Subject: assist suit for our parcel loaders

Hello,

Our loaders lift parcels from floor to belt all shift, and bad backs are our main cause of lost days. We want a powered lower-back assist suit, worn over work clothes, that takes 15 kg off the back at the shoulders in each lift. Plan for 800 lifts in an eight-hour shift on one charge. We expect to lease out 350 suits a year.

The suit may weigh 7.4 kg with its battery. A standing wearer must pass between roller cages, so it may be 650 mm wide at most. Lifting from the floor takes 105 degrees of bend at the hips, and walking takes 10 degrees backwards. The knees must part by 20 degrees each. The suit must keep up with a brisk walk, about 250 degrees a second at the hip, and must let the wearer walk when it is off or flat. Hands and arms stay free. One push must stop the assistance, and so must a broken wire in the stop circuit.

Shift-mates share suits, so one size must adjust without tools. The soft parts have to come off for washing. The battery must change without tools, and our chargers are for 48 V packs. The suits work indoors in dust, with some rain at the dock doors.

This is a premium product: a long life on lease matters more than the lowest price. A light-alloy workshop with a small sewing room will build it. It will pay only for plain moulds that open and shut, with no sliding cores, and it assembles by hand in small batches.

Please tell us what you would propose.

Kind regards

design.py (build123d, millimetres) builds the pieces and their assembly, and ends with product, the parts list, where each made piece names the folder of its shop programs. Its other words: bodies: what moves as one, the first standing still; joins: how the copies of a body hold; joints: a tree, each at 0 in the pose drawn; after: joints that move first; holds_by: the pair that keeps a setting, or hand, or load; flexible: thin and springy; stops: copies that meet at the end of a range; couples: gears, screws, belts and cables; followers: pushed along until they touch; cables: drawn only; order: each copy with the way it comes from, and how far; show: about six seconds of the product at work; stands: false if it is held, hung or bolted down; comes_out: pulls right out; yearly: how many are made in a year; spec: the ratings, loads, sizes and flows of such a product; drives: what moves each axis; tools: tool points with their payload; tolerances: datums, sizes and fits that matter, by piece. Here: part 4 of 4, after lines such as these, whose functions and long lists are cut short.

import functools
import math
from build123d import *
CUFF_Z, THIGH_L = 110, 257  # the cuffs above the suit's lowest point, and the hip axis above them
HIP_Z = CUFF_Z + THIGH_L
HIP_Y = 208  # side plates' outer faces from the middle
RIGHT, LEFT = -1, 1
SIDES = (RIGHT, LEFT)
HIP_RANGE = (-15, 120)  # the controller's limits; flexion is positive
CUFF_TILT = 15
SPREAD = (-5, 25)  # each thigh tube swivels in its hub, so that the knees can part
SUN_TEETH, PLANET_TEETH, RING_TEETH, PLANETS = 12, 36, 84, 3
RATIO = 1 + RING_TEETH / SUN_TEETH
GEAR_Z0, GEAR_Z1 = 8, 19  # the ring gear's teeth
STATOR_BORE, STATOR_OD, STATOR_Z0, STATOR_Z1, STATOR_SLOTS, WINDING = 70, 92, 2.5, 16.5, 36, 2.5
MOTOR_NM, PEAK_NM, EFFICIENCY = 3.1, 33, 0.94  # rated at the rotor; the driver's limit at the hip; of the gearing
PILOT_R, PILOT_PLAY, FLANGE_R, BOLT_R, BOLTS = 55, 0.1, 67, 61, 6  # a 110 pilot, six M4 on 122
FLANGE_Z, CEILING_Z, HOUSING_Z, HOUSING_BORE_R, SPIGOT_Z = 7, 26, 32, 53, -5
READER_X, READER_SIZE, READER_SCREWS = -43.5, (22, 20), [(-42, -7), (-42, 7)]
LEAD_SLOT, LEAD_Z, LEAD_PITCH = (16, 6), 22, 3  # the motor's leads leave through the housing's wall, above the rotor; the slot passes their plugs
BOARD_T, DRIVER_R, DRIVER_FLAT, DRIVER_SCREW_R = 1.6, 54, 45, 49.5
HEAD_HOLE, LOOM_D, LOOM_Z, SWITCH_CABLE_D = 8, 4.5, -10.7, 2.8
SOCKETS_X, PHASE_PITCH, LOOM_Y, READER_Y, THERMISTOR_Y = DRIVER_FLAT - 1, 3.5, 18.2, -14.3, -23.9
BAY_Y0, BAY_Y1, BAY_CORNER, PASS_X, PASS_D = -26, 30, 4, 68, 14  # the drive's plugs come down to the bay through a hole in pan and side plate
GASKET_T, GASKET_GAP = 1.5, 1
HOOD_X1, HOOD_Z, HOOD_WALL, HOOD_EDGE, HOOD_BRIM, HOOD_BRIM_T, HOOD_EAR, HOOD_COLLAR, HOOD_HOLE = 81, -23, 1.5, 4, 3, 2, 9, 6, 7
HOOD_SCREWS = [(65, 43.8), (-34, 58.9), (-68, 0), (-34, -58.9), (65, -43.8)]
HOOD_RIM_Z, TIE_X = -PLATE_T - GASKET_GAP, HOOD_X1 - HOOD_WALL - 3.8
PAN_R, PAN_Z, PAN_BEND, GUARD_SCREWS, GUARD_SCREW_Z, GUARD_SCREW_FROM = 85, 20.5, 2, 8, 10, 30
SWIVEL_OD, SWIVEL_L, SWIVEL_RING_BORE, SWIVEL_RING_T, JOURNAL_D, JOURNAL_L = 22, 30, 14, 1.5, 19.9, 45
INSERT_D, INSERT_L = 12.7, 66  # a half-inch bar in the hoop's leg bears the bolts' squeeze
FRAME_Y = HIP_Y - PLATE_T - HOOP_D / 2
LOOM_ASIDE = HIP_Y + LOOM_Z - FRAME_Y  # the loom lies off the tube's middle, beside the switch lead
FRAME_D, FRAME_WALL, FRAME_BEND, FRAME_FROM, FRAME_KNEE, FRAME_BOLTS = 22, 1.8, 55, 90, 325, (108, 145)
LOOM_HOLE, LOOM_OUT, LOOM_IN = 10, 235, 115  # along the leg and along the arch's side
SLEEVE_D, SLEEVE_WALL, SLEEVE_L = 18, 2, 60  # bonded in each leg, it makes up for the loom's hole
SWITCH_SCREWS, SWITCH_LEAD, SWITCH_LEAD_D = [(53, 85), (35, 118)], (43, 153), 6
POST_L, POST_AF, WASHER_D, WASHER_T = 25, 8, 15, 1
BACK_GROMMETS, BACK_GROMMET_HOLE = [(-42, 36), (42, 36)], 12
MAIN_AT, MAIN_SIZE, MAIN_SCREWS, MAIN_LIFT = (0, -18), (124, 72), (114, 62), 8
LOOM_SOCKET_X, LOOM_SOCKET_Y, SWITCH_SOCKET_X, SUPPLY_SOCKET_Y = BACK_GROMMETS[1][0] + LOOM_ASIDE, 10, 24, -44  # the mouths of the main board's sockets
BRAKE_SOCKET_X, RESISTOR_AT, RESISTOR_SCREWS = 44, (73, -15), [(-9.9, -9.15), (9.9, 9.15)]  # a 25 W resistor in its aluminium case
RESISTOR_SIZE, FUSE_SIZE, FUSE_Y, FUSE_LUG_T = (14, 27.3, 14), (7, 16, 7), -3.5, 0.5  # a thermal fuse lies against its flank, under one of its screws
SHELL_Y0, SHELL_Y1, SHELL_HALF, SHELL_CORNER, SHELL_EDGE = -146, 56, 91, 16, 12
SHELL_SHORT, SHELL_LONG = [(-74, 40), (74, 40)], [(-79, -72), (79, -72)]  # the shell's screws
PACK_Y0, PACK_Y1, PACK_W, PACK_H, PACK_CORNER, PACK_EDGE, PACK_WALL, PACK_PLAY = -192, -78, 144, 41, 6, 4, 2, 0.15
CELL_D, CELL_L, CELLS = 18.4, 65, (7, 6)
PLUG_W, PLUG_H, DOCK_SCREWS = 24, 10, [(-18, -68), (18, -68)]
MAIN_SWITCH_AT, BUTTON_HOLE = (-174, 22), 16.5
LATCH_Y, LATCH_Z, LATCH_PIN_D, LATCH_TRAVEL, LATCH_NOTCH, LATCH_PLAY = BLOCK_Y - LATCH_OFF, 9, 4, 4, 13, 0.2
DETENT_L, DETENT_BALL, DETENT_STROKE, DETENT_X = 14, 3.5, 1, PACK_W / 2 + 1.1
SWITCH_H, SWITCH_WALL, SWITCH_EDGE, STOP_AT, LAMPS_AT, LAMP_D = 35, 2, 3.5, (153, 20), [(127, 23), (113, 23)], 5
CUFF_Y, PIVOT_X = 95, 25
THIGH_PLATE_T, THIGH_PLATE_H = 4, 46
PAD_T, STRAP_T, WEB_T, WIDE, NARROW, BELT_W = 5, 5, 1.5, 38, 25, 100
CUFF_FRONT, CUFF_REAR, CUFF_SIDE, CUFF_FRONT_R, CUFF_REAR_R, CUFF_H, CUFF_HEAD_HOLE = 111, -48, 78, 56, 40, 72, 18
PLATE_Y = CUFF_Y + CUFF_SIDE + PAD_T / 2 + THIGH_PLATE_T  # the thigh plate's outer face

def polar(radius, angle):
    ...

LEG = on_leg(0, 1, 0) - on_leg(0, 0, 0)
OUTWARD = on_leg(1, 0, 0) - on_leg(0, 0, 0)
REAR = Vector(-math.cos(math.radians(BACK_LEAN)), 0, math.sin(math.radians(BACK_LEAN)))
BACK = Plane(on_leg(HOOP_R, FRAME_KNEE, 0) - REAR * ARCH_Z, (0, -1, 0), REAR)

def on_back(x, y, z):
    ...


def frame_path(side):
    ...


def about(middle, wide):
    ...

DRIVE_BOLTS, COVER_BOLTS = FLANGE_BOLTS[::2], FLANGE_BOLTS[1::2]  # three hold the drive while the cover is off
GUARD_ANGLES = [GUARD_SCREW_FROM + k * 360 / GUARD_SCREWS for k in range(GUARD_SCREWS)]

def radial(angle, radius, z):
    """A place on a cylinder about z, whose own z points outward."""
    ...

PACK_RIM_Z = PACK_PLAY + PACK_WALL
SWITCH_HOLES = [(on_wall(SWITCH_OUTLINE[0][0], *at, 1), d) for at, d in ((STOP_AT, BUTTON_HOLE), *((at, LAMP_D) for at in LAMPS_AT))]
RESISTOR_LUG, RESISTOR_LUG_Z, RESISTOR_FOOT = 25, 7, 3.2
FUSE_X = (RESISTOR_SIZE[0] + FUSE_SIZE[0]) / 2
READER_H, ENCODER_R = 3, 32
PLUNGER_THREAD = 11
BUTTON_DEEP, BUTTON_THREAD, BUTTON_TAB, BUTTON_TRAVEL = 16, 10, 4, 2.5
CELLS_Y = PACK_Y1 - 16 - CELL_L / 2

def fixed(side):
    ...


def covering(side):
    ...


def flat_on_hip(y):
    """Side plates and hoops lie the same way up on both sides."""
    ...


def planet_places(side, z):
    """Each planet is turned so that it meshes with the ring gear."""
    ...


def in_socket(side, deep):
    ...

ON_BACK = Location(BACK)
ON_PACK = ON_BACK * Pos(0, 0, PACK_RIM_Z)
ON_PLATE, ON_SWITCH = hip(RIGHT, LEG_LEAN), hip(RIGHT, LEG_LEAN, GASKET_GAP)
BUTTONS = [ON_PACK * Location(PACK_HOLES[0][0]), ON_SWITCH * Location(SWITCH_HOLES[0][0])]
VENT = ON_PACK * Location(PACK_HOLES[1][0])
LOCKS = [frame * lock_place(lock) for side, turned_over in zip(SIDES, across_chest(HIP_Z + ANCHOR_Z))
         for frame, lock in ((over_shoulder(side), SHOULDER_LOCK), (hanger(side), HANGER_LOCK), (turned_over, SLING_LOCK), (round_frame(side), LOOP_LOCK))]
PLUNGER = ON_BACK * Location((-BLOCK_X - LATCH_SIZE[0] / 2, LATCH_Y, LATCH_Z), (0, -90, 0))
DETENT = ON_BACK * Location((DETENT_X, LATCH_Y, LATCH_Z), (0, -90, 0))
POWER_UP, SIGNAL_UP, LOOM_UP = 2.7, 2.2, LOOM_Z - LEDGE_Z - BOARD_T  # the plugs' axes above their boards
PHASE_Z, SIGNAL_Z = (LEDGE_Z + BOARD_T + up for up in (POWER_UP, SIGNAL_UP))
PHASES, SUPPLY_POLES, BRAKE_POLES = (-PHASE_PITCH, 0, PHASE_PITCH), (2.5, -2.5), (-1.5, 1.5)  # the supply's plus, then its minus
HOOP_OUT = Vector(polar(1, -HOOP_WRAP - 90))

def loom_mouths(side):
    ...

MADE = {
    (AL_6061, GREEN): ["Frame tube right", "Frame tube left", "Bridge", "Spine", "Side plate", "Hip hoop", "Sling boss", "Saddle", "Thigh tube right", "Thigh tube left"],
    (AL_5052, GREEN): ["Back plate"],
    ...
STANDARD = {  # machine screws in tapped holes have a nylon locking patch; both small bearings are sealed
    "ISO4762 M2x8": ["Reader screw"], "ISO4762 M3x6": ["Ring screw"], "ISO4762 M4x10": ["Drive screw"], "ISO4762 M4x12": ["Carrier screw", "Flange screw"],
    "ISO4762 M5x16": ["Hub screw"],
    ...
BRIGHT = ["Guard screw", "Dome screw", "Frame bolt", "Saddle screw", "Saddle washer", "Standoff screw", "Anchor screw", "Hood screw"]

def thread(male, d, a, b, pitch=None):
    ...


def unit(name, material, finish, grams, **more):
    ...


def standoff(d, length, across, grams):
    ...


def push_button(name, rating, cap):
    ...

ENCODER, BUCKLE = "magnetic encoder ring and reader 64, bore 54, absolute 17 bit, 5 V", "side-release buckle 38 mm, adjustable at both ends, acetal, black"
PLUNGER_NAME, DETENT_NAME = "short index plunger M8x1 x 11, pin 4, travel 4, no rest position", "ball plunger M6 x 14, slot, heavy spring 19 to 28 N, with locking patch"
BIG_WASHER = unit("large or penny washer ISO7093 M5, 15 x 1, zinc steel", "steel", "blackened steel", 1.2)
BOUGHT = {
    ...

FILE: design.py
    "Board standoff": standoff(3, MAIN_LIFT, 5.5, 1.4), "Belt standoff": standoff(5, POST_L, POST_AF, 8.5),
    "Belt washer": BIG_WASHER, "Strap washer": BIG_WASHER,
    "Plunger body": unit(PLUNGER_NAME, "zinc steel", "zinc steel", 6, threads=[thread(True, 8, (0, 0, -1), (0, 0, -PLUNGER_THREAD))]),
    "Plunger pin": unit(PLUNGER_NAME, "steel pin, blackened, with a pa6 knob", "black", 6),
    "Detent body": unit(DETENT_NAME, "blackened steel", "blackened steel", 1.9, threads=[thread(True, 6, (0, 0, 0), (0, 0, -DETENT_L))]),
    "Detent ball": unit(DETENT_NAME, "hardened steel", "bright steel", 0.2),
    "Cell block": unit("lithium-ion cell block 13S1P 18650, 48 V 2.6 Ah, 15 A, with protection board and its switch input, thermistor and fuse", "lithium-ion cells", "blue plastic", 650),
    "Pack socket": unit("blade battery socket, 4 poles, 60 V 20 A", "PA6 and tinned copper", "black plastic", 5),
    "Pack vent": unit("self-adhesive vent membrane 12 mm, for a 6 mm hole, water-repellent, nylon-backed", "acrylic copolymer", "white plastic", 0.05),
    "Dock plug": unit("blade battery plug, 4 poles, 60 V 20 A", "PA6 and tinned copper", "black plastic", 11, threads=[thread(False, 3, (*at, 0), (*at, 6)) for at in DOCK_SCREWS]),
    **push_button("Main switch", "sealed, 3 A, lit red, 48 V", "red plastic"), **push_button("Stop switch", "two poles, sealed, gold contacts, 48 V", "stainless steel"),
    "Lamp": {"bought": "LED 5", "finish": "#38ff4a plastic"},
    "Buckle socket": unit(BUCKLE, "pom", "dark grey plastic", 7.5), "Buckle plug": unit(BUCKLE, "pom", "dark grey plastic", 5.5),
    "Ladder lock": unit("ladder lock 25 mm, acetal, black, 900 N", "pom", "black plastic", 3.5),
}
WEBBING = ["Thigh strap", "Inner thigh strap", "Keeper", "Cuff flap", "Cuff tail", "Waist belt", "Waist strap", "Waist tail", "Shoulder webbing", "Shoulder tail", "Frame loop", "Chest strap",
           "Sling strap", "Sling loop", "Hip tail", "Hanger tab", "Side webbing right", "Side webbing left", "Side tab"]


def of(name, side, count=1):
    """The copies of a piece on one side; the right side's come first."""
    return [f"{name}-{k + 1 + count * (side == LEFT)}" for k in range(count)]


def one(name, side):
    return of(name, side)[0]


def copies(name, count):
    return of(name, RIGHT, count)


def word(side):
    return "right" if side == RIGHT else "left"


def leg_bodies(side):
    on_thigh = ["Output carrier", "Carrier plate", "Rotor bearing outer", "Sun bearing outer", "Encoder ring", "Output hub", "Stop pin", "Swivel bush", "Swivel ring", "Dome", "Dome screw",
                ("Output bearing inner", 2), ("Carrier screw", PLANETS), ("Planet pin", PLANETS), ("Planet shim", 2 * PLANETS), ("Hub screw", BOLTS), ("Hub dowel", 2), ("Needles", PLANETS)]
    on_arm, (hub_pin, knuckle_pin) = ["Cuff knuckle", "Thrust washer", "Pivot screw", "Tilt pin", "Wave washer"], of("Cross pin", side, 2)
    on_rotor = ["Rotor hub", "Magnet ring", "Sun gear", "Circlip", "Encoder magnet", "Rotor bearing inner", "Sun bearing inner"]
    on_cuff = ["Thigh plate", "Thigh pad", "Pivot bush", "Cuff flap", "Thigh strap", "Inner thigh strap", "Cushion", ("Keeper", 2)]
    named = lambda pieces: [copy for piece in pieces for copy in (of(piece, side) if isinstance(piece, str) else of(piece[0], side, piece[1]))]
    return {f"{word(side)} thigh": [*named(on_thigh), hub_pin], f"{word(side)} arm": [f"Thigh tube {word(side)}-1", *named(on_arm), knuckle_pin], f"{word(side)} rotor": named(on_rotor),
            f"{word(side)} cuff": [*named(on_cuff), *cuff_buckle(side), *tail_on(side)],
            **{f"{word(side)} planet {k + 1}": [of(piece, side, PLANETS)[k] for piece in ("Planet gear", "Needle cup")] for k in range(PLANETS)}}


def buckle_halves(number):
    return [f"Buckle socket-{number}", f"Buckle plug-{number}"]


def cuff_buckle(side):
    return buckle_halves(3 + (side == LEFT))


def tail_on(side):
    return ["Cuff tail-1"] * (side == RIGHT)


HIP_AXIS = [0, -1, 0]


def leg_joints(side):
    name, at, swivel = word(side), [0, side * (HIP_Y + (GEAR_Z0 + GEAR_Z1) / 2), HIP_Z], in_socket(side, SWIVEL_L / 2)
    return [{"name": f"{name} hip", "type": "hinge", "on": "frame", "moves": f"{name} thigh", "at": at, "axis": HIP_AXIS, "range": list(HIP_RANGE)},
            {"name": f"{name} rotor", "type": "hinge", "on": f"{name} thigh", "moves": f"{name} rotor", "at": at, "axis": HIP_AXIS},
            *({"name": f"{name} planet {k + 1}", "type": "hinge", "on": f"{name} thigh", "moves": f"{name} planet {k + 1}", "at": list(place.position), "axis": HIP_AXIS}
              for k, place in enumerate(planet_places(side, (GEAR_Z0 + GEAR_Z1) / 2))),
            {"name": f"{name} spread", "type": "hinge", "on": f"{name} thigh", "moves": f"{name} arm", "at": list(swivel.position), "axis": list(direction(swivel) * -side),
             "range": list(SPREAD), "holds_by": "load"},  # it follows the wearer's thigh
            {"name": f"{name} cuff", "type": "hinge", "on": f"{name} arm", "moves": f"{name} cuff", "at": [PIVOT_X, side * (PLATE_Y - THIGH_PLATE_T / 2), CUFF_Z], "axis": HIP_AXIS,
             "range": [-CUFF_TILT, CUFF_TILT], "holds_by": [one("Thrust washer", side), one("Thigh plate", side)]}]


def leg_couples(side):
    """The planets roll in the fixed ring. The rotor's bearings sit in the carrier: it turns 7 times in it, and so 8 times in the housing."""
    name, planets = word(side), of("Planet gear", side, PLANETS)
    return [*({"follows": f"{name} planet {k + 1}", "drive": f"{name} hip", "ratio": -RING_TEETH / PLANET_TEETH, "between": [planet, one("Ring gear", side)]} for k, planet in enumerate(planets)),
            {"follows": f"{name} rotor", "drive": f"{name} planet 1", "ratio": -PLANET_TEETH / SUN_TEETH, "between": [one("Sun gear", side), planets[0]]}]


def leg_joins(side):
    own = lambda name: one(name, side)
    frame_tube, thigh_tube, shoulder, rib, rib_webbing = (f"{name} {word(side)}-1" for name in ("Frame tube", "Thigh tube", "Shoulder strap", "Side strap", "Side webbing"))
    half, (shoulder_lock, hanger_lock, sling_lock, loop_lock) = side == LEFT, of("Ladder lock", side, 4)
    return [
        [frame_tube, "Bridge-1", "weld"], [frame_tube, "Back plate-1", "weld"], [own("Hip hoop"), own("Side plate"), "weld"], [own("Sling boss"), own("Hip hoop"), "weld"],  # TIG
        [own("Hoop insert"), own("Hip hoop"), "glue"], [own("Frame sleeve"), frame_tube, "glue"],  # with epoxy, after welding and coating; a pin through their holes lines them up
        [own("Housing dowel"), own("Drive housing"), "press"], [own("Hood gasket"), own("Plug hood"), "glue"],
        [own("Hoop plug"), own("Hip hoop"), "press"], *([bush, frame_tube, "press"] for bush in of("Tube bush", side, 2)),
        [own("Stator"), own("Ring gear"), "glue"], [own("Magnet ring"), own("Rotor hub"), "glue"], [own("Sun gear"), own("Rotor hub"), "glue"], [own("Encoder magnet"), own("Sun gear"), "glue"],
        [own("Rotor bearing inner"), own("Rotor hub"), "press"], [own("Rotor bearing outer"), own("Carrier plate"), "glue"],
        [own("Sun bearing inner"), own("Sun gear"), "press"], [own("Sun bearing outer"), own("Output carrier"), "press"], [own("Circlip"), own("Sun gear"), "snap"],
        *([inner, own(seat), "press"] for inner, seat in zip(of("Output bearing inner", side, 2), ("Output carrier", "Carrier plate"))),
        *([outer, own("Ring gear"), "press"] for outer in of("Output bearing outer", side, 2)),
        *([pin, own("Output carrier"), "press"] for pin in of("Planet pin", side, PLANETS) + of("Hub dowel", side, 2)),
        *([cup, gear, "press"] for cup, gear in zip(of("Needle cup", side, PLANETS), of("Planet gear", side, PLANETS))),
        [own("Encoder ring"), own("Output carrier"), "glue"], *([bumper, own("Drive housing"), "glue"] for bumper in of("Stop bumper", side, 2)),
        [own("Stop pin"), own("Output hub"), "press"], [own("Swivel bush"), own("Output hub"), "press"], [thigh_tube, own("Cuff knuckle"), "glue"],
        *([pin, own(seat), "press"] for pin, seat in zip(of("Cross pin", side, 2), ("Output hub", "Cuff knuckle"))),
        [own("Pivot bush"), own("Thigh plate"), "press"], [own("Tilt pin"), own("Cuff knuckle"), "press"],
        *([piece, own("Thigh pad"), "sew"] for piece in [own("Thigh strap"), own("Inner thigh strap"), own("Cuff flap"), own("Cushion"), *tail_on(side), *of("Keeper", side, 2)]),
        *([strap, part, join] for strap, part, join in zip((own("Thigh strap"), own("Inner thigh strap")), cuff_buckle(side), ("sew", "tie"))),
        [own("Waist strap"), "Waist belt-1", "sew"], [own("Waist strap"), buckle_halves(2)[half], "tie"],
        [own("Chest strap"), rib_webbing, "sew"], [own("Chest strap"), buckle_halves(1)[half], "tie" if half else "sew"],
        [rib_webbing, rib, "sew"], [own("Frame loop"), rib_webbing, "sew"], [own("Side tab"), own("Frame loop"), "sew"], [own("Side tab"), loop_lock, "sew"],
        [own("Shoulder webbing"), shoulder, "sew"], ["Back pad-1", shoulder, "sew"], [own("Shoulder tail"), own("Chest strap"), "sew"],
        [own("Hanger tab"), "Hip sling-1", "sew"], [own("Hip tail"), "Waist belt-1", "sew"],
        [own("Shoulder webbing"), shoulder_lock, "sew"], [own("Hanger tab"), hanger_lock, "sew"], [own("Sling loop"), sling_lock, "sew"], ["Sling strap-1", sling_lock, "tie"],
    ]


def put(what, way=None, travel=40):
    step = {"put": [what] if isinstance(what, str) else list(what)}
    return {**step, "from": list(way), "travel": travel} if way is not None else step


def laid(what, how="threaded"):
    return {"put": [what], "in_place": how}


def lock_step(side, number, face=1):
    return put(of("Ladder lock", side, 4)[number], direction(LOCKS[4 * (side == LEFT) + number]) * face, 10)


def group(name, *steps):
    return {"group": name, "steps": list(steps)}


def direction(place, way=(0, 0, 1)):
    return (place * Pos(way)).position - place.position


def drive_order(side):
    own, name, out, inward = lambda piece: one(piece, side), word(side), Vector(0, side, 0), Vector(0, -side, 0)
    bearing = lambda kind, k=0, count=1: [of(f"{kind} {part}", side, count)[k] for part in ("inner", "outer")]
    planets = [f"{name} planet set {k + 1}" for k in range(PLANETS)]
    shims = of("Planet shim", side, 2 * PLANETS)
    return [
        *(group(planet, put(of("Planet gear", side, PLANETS)[k]), put([of(part, side, PLANETS)[k] for part in ("Needle cup", "Needles")], out, 15)) for k, planet in enumerate(planets)),
        group(f"{name} carrier", put(own("Output carrier")), put(bearing("Output bearing", 0, 2), inward, 25), put(of("Planet pin", side, PLANETS), inward, 25), put(shims[:PLANETS], inward, 25),
              *(put("@" + planet, inward, 25) for planet in planets), put(shims[PLANETS:], inward, 15), put(of("Hub dowel", side, 2), out, 15), put(bearing("Sun bearing"), out, 20)),
        group(f"{name} carrier plate", put(own("Carrier plate")), put(bearing("Output bearing", 1, 2), out, 15)),
        group(f"{name} rotor set", put(own("Rotor hub")), put(bearing("Rotor bearing"), out, 15), put(own("Sun gear"), out, 25), put(own("Magnet ring"), out), put(own("Encoder magnet"), inward, 10)),
        group(f"{name} drive", put(own("Ring gear")), put([own("Stator"), own("Stator winding")], inward, 30), put(f"@{name} carrier", out), put(f"@{name} carrier plate", inward, 20),
              put(of("Carrier screw", side, PLANETS), inward, 25), put(own("Drive housing"), out, 50), put(own("Housing dowel"), out, 15), put(of("Ring screw", side, BOLTS), out, 15),
              put(own("Lead grommet"), direction(fixed(side), (-1, 0, 0)), 10), put(f"@{name} rotor set", inward, 50), put(own("Circlip"), out, 20),
              put(own("Encoder ring"), out, 15), put(own("Encoder reader"), out, 15), put(of("Reader screw", side, 2), out, 15), put(of("Stop bumper", side, 2), out, 15)),
        group(f"{name} cover", put(own("Drive cover")), put(own("Driver board"), out, 20), put(of("Driver screw", side, 4), out, 20)),
        group(f"{name} hip set", put(own("Side plate")), put(own("Hip hoop"), inward), put(own("Sling boss"), inward, 20), put(own("Hoop insert"), LEG, INSERT_L + 5),
              put(own("Hoop plug"), direction(flat_on_hip(0), HOOP_OUT), 10), put(own("Guard pan"), out),
              put(f"@{name} drive", out), put(of("Drive screw", side, len(DRIVE_BOLTS)), inward, 25), put(f"@{name} cover", inward),
              put(of("Flange screw", side, len(COVER_BOLTS)), inward, 25), put(own("Pan grommet"), out, 15),
              put([own(f"{kind} plug") for kind in ("Motor", "Encoder", "Thermistor")], LEG, 15), put(own("Seal ring"), out),
              *(put(screw, direction(covering(side) * radial(angle, 0, 0)), 9) for screw, angle in zip(of("Guard screw", side, GUARD_SCREWS), GUARD_ANGLES))),
        group(f"{name} hood", put(own("Plug hood")), put(own("Hood gasket"), out, 15), put(own("Cover grommet"), LEG, 10)),
    ]


def hip_order(side):
    own, name, out, inward = lambda piece: one(piece, side), word(side), Vector(0, side, 0), Vector(0, -side, 0)
    return [put(f"@{name} hip set", -LEG, 100), put(own("Saddle"), -OUTWARD, 15), put(of("Frame bolt", side, 2), OUTWARD, 50), put(of("Frame nut", side, 2), -OUTWARD, 10),
            put(of("Saddle washer", side, 2), out, 10), put(of("Saddle screw", side, 2), out, 20), put(own("Belt standoff"), inward, 15), put(own("Standoff screw"), out, 15),
            put(of("Loom plug", side, 2)[0], LEG, 15), laid(own("Loom tie"), "tied"), put(f"@{name} hood", inward, 25), put(of("Hood screw", side, len(HOOD_SCREWS)), inward, 25)]


def arm_order(side):
    own, name, out, inward = lambda piece: one(piece, side), word(side), Vector(0, side, 0), Vector(0, -side, 0)
    (hub_pin, knuckle_pin), mouth = of("Cross pin", side, 2), direction(in_socket(side, 0))
    return [
        group(f"{name} plate", put(own("Thigh plate")), put(own("Pivot bush"), inward, 10)),
        group(f"{name} arm", put(own("Output hub")), put(own("Stop pin"), inward, 20), put(own("Swivel ring"), mouth, 50), put(own("Swivel bush"), mouth), put(f"Thigh tube {name}-1", mouth, 50),
              put(hub_pin, out, 30), put(own("Cuff knuckle"), (1, 0, 0), 45), put(knuckle_pin, out, 30), put(own("Tilt pin"), out, 20),
              put(own("Wave washer"), inward, 15), put(own("Thrust washer"), inward, 15), put(f"@{name} plate", inward, 20), put(own("Pivot screw"), inward, 25)),
        put(f"@{name} arm", out, 30), put(of("Hub screw", side, BOLTS), out, 25), put(own("Dome"), out, 50), put(own("Dome screw"), out, 15),
    ]


def sewing_order(side):
    """A cuff, and a sling loop with its anchor."""
    own, name = lambda piece: one(piece, side), word(side)
    return [group(f"{name} cuff", put(own("Thigh pad")), *map(laid, of("Keeper", side, 2)), put(own("Cushion"), (0, -side, 0), 15), put(own("Cuff flap"), (0, 0, 1), 30),
                  *(put(tab, (0, 0, -1), 30) for tab in tail_on(side)), laid(own("Thigh strap")), laid(own("Inner thigh strap"))),
            group(f"{name} anchor", put(own("Sling anchor")), lock_step(side, 2), laid(own("Sling loop")))]


def vest_order(side):
    own, handed = lambda piece: one(piece, side), lambda piece: f"{piece} {word(side)}-1"
    return [laid(own("Hip tail")), laid(own("Waist strap")), *(laid(handed(piece), "opened") for piece in ("Shoulder strap", "Side strap", "Side webbing")),
            *(laid(own(piece)) for piece in ("Chest strap", "Frame loop", "Side tab", "Shoulder webbing", "Shoulder tail"))]


def harness_order():
    """Everything soft is sewn first, and then slid, screwed and threaded on."""
    inside = lambda pick: [put(pick(side), (0, -side, 0), 20) for side in SIDES]
    return [*sewing_order(RIGHT), *sewing_order(LEFT), group("sling", put("Hip sling-1"), laid("Sling strap-1"), *map(laid, copies("Hanger tab", 2))),
            group("vest", put("Waist pad-1"), laid("Waist belt-1", "opened"), laid("Back pad-1", "opened"), *vest_order(RIGHT), *vest_order(LEFT), put("Waist tail-1", (0, 0, -1), 40)),
            *(step for side in SIDES for step in (put(cuff_buckle(side), (-1, 0, 0), 30), laid(f"@{word(side)} cuff"))),
            *inside(lambda side: f"@{word(side)} anchor"), *inside(lambda side: one("Anchor screw", side)), *inside(lambda side: of("Belt washer", side, 2)[0]),
            *(lock_step(side, 1, -1) for side in SIDES), laid("@sling"), *inside(lambda side: of("Belt washer", side, 2)[1]), *inside(lambda side: one("Belt screw", side)),
            *(lock_step(side, number) for side in SIDES for number in (0, 3)), *(put(buckle_halves(number), (1, 0, 0)) for number in (1, 2)),
            laid("@vest"), put(copies("Strap washer", 4), REAR, 10), put(copies("Strap screw", 4), REAR, 25), put(copies("Strap nut", 4), FRONT, 15)]


def button_order(name, place):
    return [put([f"{name} body-1", f"{name} button-1"], direction(place), 30), {"put": [f"{name} nut-1"], "path": [list(-direction(place) * 19), list(direction(place, (0, -1, 0)) * 40)]}]


FRONT, DOWN_BACK = -REAR, -BACK.y_dir
ORDER = [
    put("Frame tube right-1"), put("Bridge-1", (0, 1, 0), 45), put("Frame tube left-1", (0, 1, 0), 45), put("Spine-1", DOWN_BACK, 20), put("Back plate-1", REAR),
    put(copies("Frame sleeve", 2), -LEG, LOOM_OUT - FRAME_FROM + SLEEVE_L),
    *(put(bush, way, 10) for side in SIDES for bush, (_, way) in zip(of("Tube bush", side, 2), loom_mouths(side))), put(copies("Plate grommet", 2), REAR, 10),
    *drive_order(RIGHT), *drive_order(LEFT),
    *hip_order(RIGHT), *hip_order(LEFT),
    group("switch set", put("Switch case-1"), put(copies("Lamp", 2), -direction(BUTTONS[1]), 10), *button_order("Stop switch", BUTTONS[1]), put("Switch gasket-1", (0, 1, 0), 10)),
    put("Switch grommet-1", (0, -1, 0), 10), laid("Lead tie-1", "tied"), put("@switch set", (0, -1, 0), 50), put(copies("Switch case screw", 2), (0, 1, 0), 30),
    put("Brake resistor-1", REAR, 20), put("Thermal fuse-1", REAR, 20), put(copies("Resistor screw", 2), REAR, 20), put(copies("Resistor nut", 2), FRONT, 10),
    put(copies("Board standoff", 4), REAR, 15), put(copies("Board screw", 8)[:4], FRONT, 15), put("Main board-1", REAR, 20), put(copies("Board screw", 8)[4:], REAR, 15),
    put([*copies("Loom plug", 4)[1::2], "Switch plug-1"], BACK.y_dir, 15), put(["Supply plug-1", "Brake plug-1"], DOWN_BACK, 15),
    put("Dock plug-1", REAR, 20), put(copies("Dock screw", 2), FRONT, 15), put(copies("Latch block", 2), REAR, 25), put(copies("Latch screw", 4), FRONT, 15),
    group("battery", put("Battery case-1"), *button_order("Main switch", BUTTONS[0]), put("Cell block-1", FRONT, 45), put("Pack socket-1", FRONT, 20), put("Battery lid-1", FRONT, 15), put("Pack vent-1", direction(VENT), 10)),
    put("@battery", DOWN_BACK, 80),  # switched off; plunger and detent are set against it
    put(["Plunger body-1", "Plunger pin-1"], (0, 1, 0), 30), put(["Detent body-1", "Detent ball-1"], (0, -1, 0), 20),
    group("shell", put("Back shell-1"), put("Shell gasket-1", FRONT, 10)),
    put("@shell", REAR, 60), put(copies("Shell screw", len(SHELL_SHORT)) + copies("Long shell screw", len(SHELL_LONG)), FRONT, 50),
    *arm_order(RIGHT), *arm_order(LEFT),
    *harness_order(),
]


def cable(d, corners, body="frame", finish="black rubber"):
    """Straights between corners that are rounded to a good three diameters."""
    ways = [(b - a).normalized() for a, b in zip(corners, corners[1:])]
    through = [(corners[0], ways[0])]
    for corner, come, go in zip(corners[1:], ways, ways[1:]):
        reach = 3.4 * d * math.tan(math.radians(come.get_angle(go)) / 2)
        through += [(corner - come * reach, come), (corner + go * reach, go)] if reach > 0.01 else [(corner, go)]
    return {"d": d, "finish": finish, "through": [[body, list(point), list(way)] for point, way in (*through, (corners[-1], ways[-1]))]}


def local(frame, *points):
    return [(frame * Pos(*point)).position for point in points]


def drive_leads(side):
    """Phases, thermistor and output encoder run outside the housing, on the side that the thigh arm never passes, and down through the pan to the cover's bay."""
    def round_housing(radius, z, down, *to_plug):
        x, y = down
        return local(covering(side), (*polar(radius, side * 30), z), (x, y, z), (x, y, to_plug[0][2]), *to_plug)

    def from_winding(k):
        y = side * (1.5 - k) * LEAD_PITCH
        return local(fixed(side), (-42, y, STATOR_Z1 + WINDING), (-46, y, LEAD_Z), (-62 - 2.5 * k, y, LEAD_Z))

    phases = [from_winding(k) + round_housing(63 + 2.5 * k, 11 + 3.5 * k, (PASS_X - 2, y), (SOCKETS_X, y, PHASE_Z)) for k, y in enumerate(PHASES[::-side])]
    thermistor = from_winding(3) + round_housing(73, 12, (PASS_X + 3.5, 0), (PASS_X, -18, SIGNAL_Z), (SOCKETS_X + 4, THERMISTOR_Y, SIGNAL_Z), (SOCKETS_X, THERMISTOR_Y, SIGNAL_Z))
    encoder = [*local(fixed(side), *((x, 0, HOUSING_Z + READER_H / 2) for x in (READER_X - READER_SIZE[0] / 2, -66))),
               *round_housing(70, 25, (PASS_X + 1, -2.3), (PASS_X - 6, READER_Y, SIGNAL_Z), (SOCKETS_X, READER_Y, SIGNAL_Z))]
    return [*(cable(1.5, lead, finish=f"{colour} rubber") for lead, colour in zip(phases[::-side], ("red", "yellow", "blue"))), cable(1.2, thermistor, finish="white rubber"), cable(2, encoder)]


def through_frame(side, aside):
    """From the back plate's grommet through a frame tube and out beside its leg; aside: how far off the tube's middle."""
    _, knee, top, _ = frame_path(side)
    up, outboard = (top - knee).normalized(), Vector(0, side, 0)
    (lower, lower_way), (upper, upper_way) = loom_mouths(side)
    slant = lambda mouth, way, along: [mouth - way * 3 + (way - along * 0.3) * reach for reach in (17, -11)]
    shift = (REAR + outboard).normalized() * aside
    entry = [point + REAR * aside for point in slant(upper, upper_way, -up)]
    leaving = [point + outboard * aside for point in slant(lower, lower_way, LEG)]
    return [on_back(-side * (BACK_GROMMETS[1][0] + aside), BACK_GROMMETS[1][1], -19), *entry, knee + up * 26 + shift, knee - LEG * 26 + shift, *leaving[::-1]]


def loom(side):
    aside, high = LOOM_ASIDE, MAIN_LIFT + BOARD_T + LOOM_UP
    x, y = -side * LOOM_SOCKET_X, BACK_GROMMETS[1][1]
    return cable(LOOM_D, [on_back(x, LOOM_SOCKET_Y, high), on_back(x, y, high), *through_frame(side, aside), *local(covering(side), *((at, LOOM_Y, LOOM_Z) for at in (HOOD_X1 + 12, TIE_X + 1, SOCKETS_X)))])


def switch_leads():
    aside, high = -2.4, MAIN_LIFT + BOARD_T + SIGNAL_UP
    x, y = BACK_GROMMETS[1][0] + aside, BACK_GROMMETS[1][1]
    tabs = (*SWITCH_LEAD, STOP_AT[1])
    return [cable(SWITCH_CABLE_D, [on_back(SWITCH_SOCKET_X, LOOM_SOCKET_Y, high), on_back(SWITCH_SOCKET_X, y - 12, high), on_back(x, y, high), *through_frame(RIGHT, aside),
                        *local(ON_SWITCH, (*SWITCH_LEAD, FRAME_Y + aside - HIP_Y - GASKET_GAP), (*SWITCH_LEAD, STOP_AT[1] - 1.4))]),
            *(cable(1.2, [*local(ON_SWITCH * Location(plane), (0, leg, -SWITCH_WALL - 5), (0, leg, -back)), *local(ON_SWITCH, (tabs[0], tabs[1] - 4.3, tabs[2] + leg))], finish=finish)
              for (plane, _), back in zip(SWITCH_HOLES[1:], (16, 19)) for leg, finish in ((1.25, "green rubber"), (-1.25, "black rubber")))]


def battery_leads():
    board_y, beside, socket_y = CELLS_Y - CELL_L / 2 - 14, PACK_W / 2 - 4.1, PACK_Y1 - 7.5
    switch_z = MAIN_SWITCH_AT[1] - PACK_RIM_Z
    poles = ((2, "red rubber"), (5, "black rubber"))
    return [*(cable(2.2, local(ON_PACK, (24, board_y, z), (beside, board_y, z), (beside, socket_y, z), (PLUG_W / 2 - 0.1, socket_y, z)), "battery", finish) for z, finish in poles),
            *(cable(1.4, [*local(BUTTONS[0], (tab, 0, -BUTTON_DEEP - BUTTON_TAB)), *local(ON_PACK, *((10, MAIN_SWITCH_AT[0] + tab, z) for z in (switch_z, 7)))], "battery", finish)
              for tab, finish in ((-4, "red rubber"), (0, "white rubber"), (4, "black rubber"))),
            *(cable(2.2, [on_back(x, y, MAIN_LIFT + BOARD_T + POWER_UP) for y in (PACK_Y1 + 16, SUPPLY_SOCKET_Y)], finish=finish) for x, (_, finish) in zip(SUPPLY_POLES, poles))]

def brake_leads():
    (x, y), high, (far, near) = RESISTOR_AT, MAIN_LIFT + BOARD_T + POWER_UP, (BRAKE_SOCKET_X + pole for pole in BRAKE_POLES)
    turn, past, top, fuse_z = SUPPLY_SOCKET_Y - 15, x + FUSE_X, y + RESISTOR_LUG + 7, RESISTOR_FOOT + FUSE_SIZE[2] / 2
    fuse_in, fuse_out = about(y + FUSE_Y, FUSE_SIZE[1])
    return [cable(1.5, local(ON_BACK, *corners), finish="white rubber") for corners in (
        [(near, SUPPLY_SOCKET_Y, high), (near, turn, high), (x, turn, high), (x, turn + 10, RESISTOR_LUG_Z), (x, y - RESISTOR_LUG, RESISTOR_LUG_Z)],
        [(far, SUPPLY_SOCKET_Y, high), (far, turn - 3, high), (past, turn - 3, high), (past, fuse_in - 10, fuse_z), (past, fuse_in, fuse_z)],
        [(past, fuse_out, fuse_z), (past, top, fuse_z), (x, top, RESISTOR_LUG_Z), (x, y + RESISTOR_LUG, RESISTOR_LUG_Z)])]


# Supply rails
#   48 V (39 to 54.6), 8 A peak: cell block, through its fuse and protection board, pack socket and dock plug, to J1 of the main board.
#     The main switch wakes the protection board. Two cut-off transistors lie in series and feed both drives; the second starts softly, at 2 A.
#     Each is held on through its own pole of the stop switch (J4), so a broken lead or a short to ground stops the drives.
#     The controller reads both poles and the voltage behind each cut-off, and does not start if one has failed.
#     An electrolytic ahead of the cut-offs damps the inlet, so a pack may be slid in switched on.
#   48 V drive bus, 4 A peak each, CAN, and the second pole's line to the gate drivers' enable: main board J2 and J3, through a loom in each frame tube, to J1 of each driver board.
#   Brake resistor, 22 ohm, 2.6 A: J5 of the main board. A comparator switches it onto the drive bus from 57.6 V, when the pack takes no charge: 60 J a bend, into the back plate.
#     The controller opens the cut-offs if it stays on, and a thermal fuse on its case lies in series with it.
#   12 V, 0.1 A: a converter on each driver board, for its gate drivers.
#   5 V, 0.3 A and 3.3 V, 0.2 A: regulators on each board, for controller, inertial sensor, transceivers, encoders and lamps.
#   Each motor: three phase leads, 5.5 A rated and 8 A peak, and a thermistor pair, from J2 and J4 of its driver board. It has no brake and no fan.
#   Each output encoder: one lead to J3 of its driver board. The rotor encoder is a chip on that board.
# The pack is charged off the suit, through its socket, which lies off its middle so that it mates one way only.
# The looms and the switch lead are tested with their crimped contacts, drawn through frame and hoods once, and then clicked into their plugs. A drive unplugs at its own hip.
CABLES = [*(lead for side in SIDES for lead in drive_leads(side)), *map(loom, SIDES), *switch_leads(), *battery_leads(), *brake_leads()]

product = {
    "name": "Powered lower-back assist suit",
    "yearly": 350,
    "pieces": {**{name: {"folder": name.lower().replace(" ", "_"), "material": material, "finish": finish, **({"flexible": True} if name in WEBBING else {})}
                  for (material, finish), names in MADE.items() for name in names},
               **{name: {"bought": size, **({"finish": "stainless steel"} if name in BRIGHT else {})} for size, names in STANDARD.items() for name in names}, **BOUGHT},
    "bodies": {"frame": ["Frame tube right-1"], **leg_bodies(RIGHT), **leg_bodies(LEFT), "plunger": ["Plunger pin-1"], "detent": ["Detent ball-1"],
               "main button": ["Main switch button-1"], "stop button": ["Stop switch button-1"],
               "battery": ["Battery case-1", "Battery lid-1", "Cell block-1", "Pack socket-1", "Pack vent-1", "Main switch body-1", "Main switch nut-1"]},
    "joins": [*leg_joins(RIGHT), *leg_joins(LEFT), ["Spine-1", "Bridge-1", "weld"], ["Spine-1", "Back plate-1", "weld"],
              ["Battery lid-1", "Battery case-1", "weld"],  # ultrasonic
              ["Cell block-1", "Battery lid-1", "glue"], ["Pack socket-1", "Battery lid-1", "glue"], ["Pack vent-1", "Battery case-1", "glue"], *([lamp, "Switch case-1", "glue"] for lamp in copies("Lamp", 2)),
              ["Switch gasket-1", "Switch case-1", "glue"], ["Shell gasket-1", "Back shell-1", "glue"],
              ["Back pad-1", "Waist pad-1", "sew"], ["Waist belt-1", "Waist pad-1", "sew"], ["Sling strap-1", "Hip sling-1", "sew"],
              ["Waist tail-1", "Waist strap-2", "sew"]],
    "joints": [*leg_joints(RIGHT), *leg_joints(LEFT),
               {"name": "latch", "type": "slide", "on": "frame", "moves": "plunger", "at": list(PLUNGER.position), "axis": [0, 1, 0], "range": [0, LATCH_TRAVEL]},
               {"name": "detent", "type": "slide", "on": "frame", "moves": "detent", "at": list(DETENT.position), "axis": [0, -1, 0], "range": [0, DETENT_STROKE]},
               {"name": "battery", "type": "slide", "on": "frame", "moves": "battery", "at": list(on_back(0, LATCH_Y, PACK_H / 2)), "axis": list(DOWN_BACK), "range": [0, PACK_Y1 - SHELL_Y0 + 1],
                "comes_out": True, "after": {"latch": LATCH_TRAVEL}, "holds_by": ["Plunger pin-1", "Battery case-1"]},
               *({"name": name, "type": "slide", "on": body, "moves": name, "at": list(place.position), "axis": list(-direction(place)), "range": [0, BUTTON_TRAVEL]}
                 for name, body, place in zip(("main button", "stop button"), ("battery", "frame"), BUTTONS))],
    "stops": [*({"joint": f"{word(side)} cuff", "at": way * CUFF_TILT, "between": [one("Tilt pin", side), one("Thigh plate", side)]} for side in SIDES for way in (-1, 1)),
              *({"joint": f"{word(side)} spread", "at": end, "between": [of("Cross pin", side, 2)[0], f"Thigh tube {word(side)}-1"]} for side in SIDES for end in SPREAD)],
    "followers": [{"joint": "detent", "between": ["Detent ball-1", "Battery case-1"], "toward": -1}],
    "couples": [*leg_couples(RIGHT), *leg_couples(LEFT)],
    "drives": [{"joint": f"{word(side)} hip", "by": [one("Stator", side), one("Magnet ring", side)], "rated": round(MOTOR_NM * RATIO * EFFICIENCY, 1), "peak": PEAK_NM, "speed": 300, "brake": False}
               for side in SIDES],
    "tools": [{"on": one("Thigh plate", side), "at": [CUFF_FRONT, side * CUFF_Y, CUFF_Z], "payload_kg": 7.5} for side in SIDES],
    "cables": CABLES,
    "order": ORDER,
    "show": [{"move": {"right spread": 16, "left spread": 16}, "seconds": 0.7},
             {"move": {"right hip": 75, "left hip": 75, "right cuff": 8, "left cuff": 8}, "seconds": 1.3}, {"light": True, "seconds": 0.4},
             {"move": {"right hip": 0, "left hip": 0, "right cuff": 0, "left cuff": 0}, "seconds": 1.3}, {"move": {"right spread": 0, "left spread": 0}, "seconds": 0.6},
             {"move": {"right hip": 30, "left hip": -12}, "seconds": 0.8}, {"move": {"right hip": -12, "left hip": 30}, "seconds": 1}, {"move": {"right hip": 0, "left hip": 0}, "seconds": 0.7}],
    # Each carrier's pin bores are reamed through its plate, and the two stay a marked pair.
    "tolerances": {"together": [["Output carrier", "Carrier plate"]]},
    "stands": False,  # the wearer carries it
    "spec": {"grams": 7400, "volts": 48, "run_hours": 8,
             "loads": [load for side in SIDES for load in ({"joint": f"{word(side)} hip", "newton_metres": PEAK_NM},  # at that torque each thigh pushes back on its plate
                                                           {"on": one("Thigh plate", side), "newtons": 130, "way": [1, 0, 0], "at": [CUFF_FRONT + PAD_T / 2, side * CUFF_Y, CUFF_Z]})]},
}
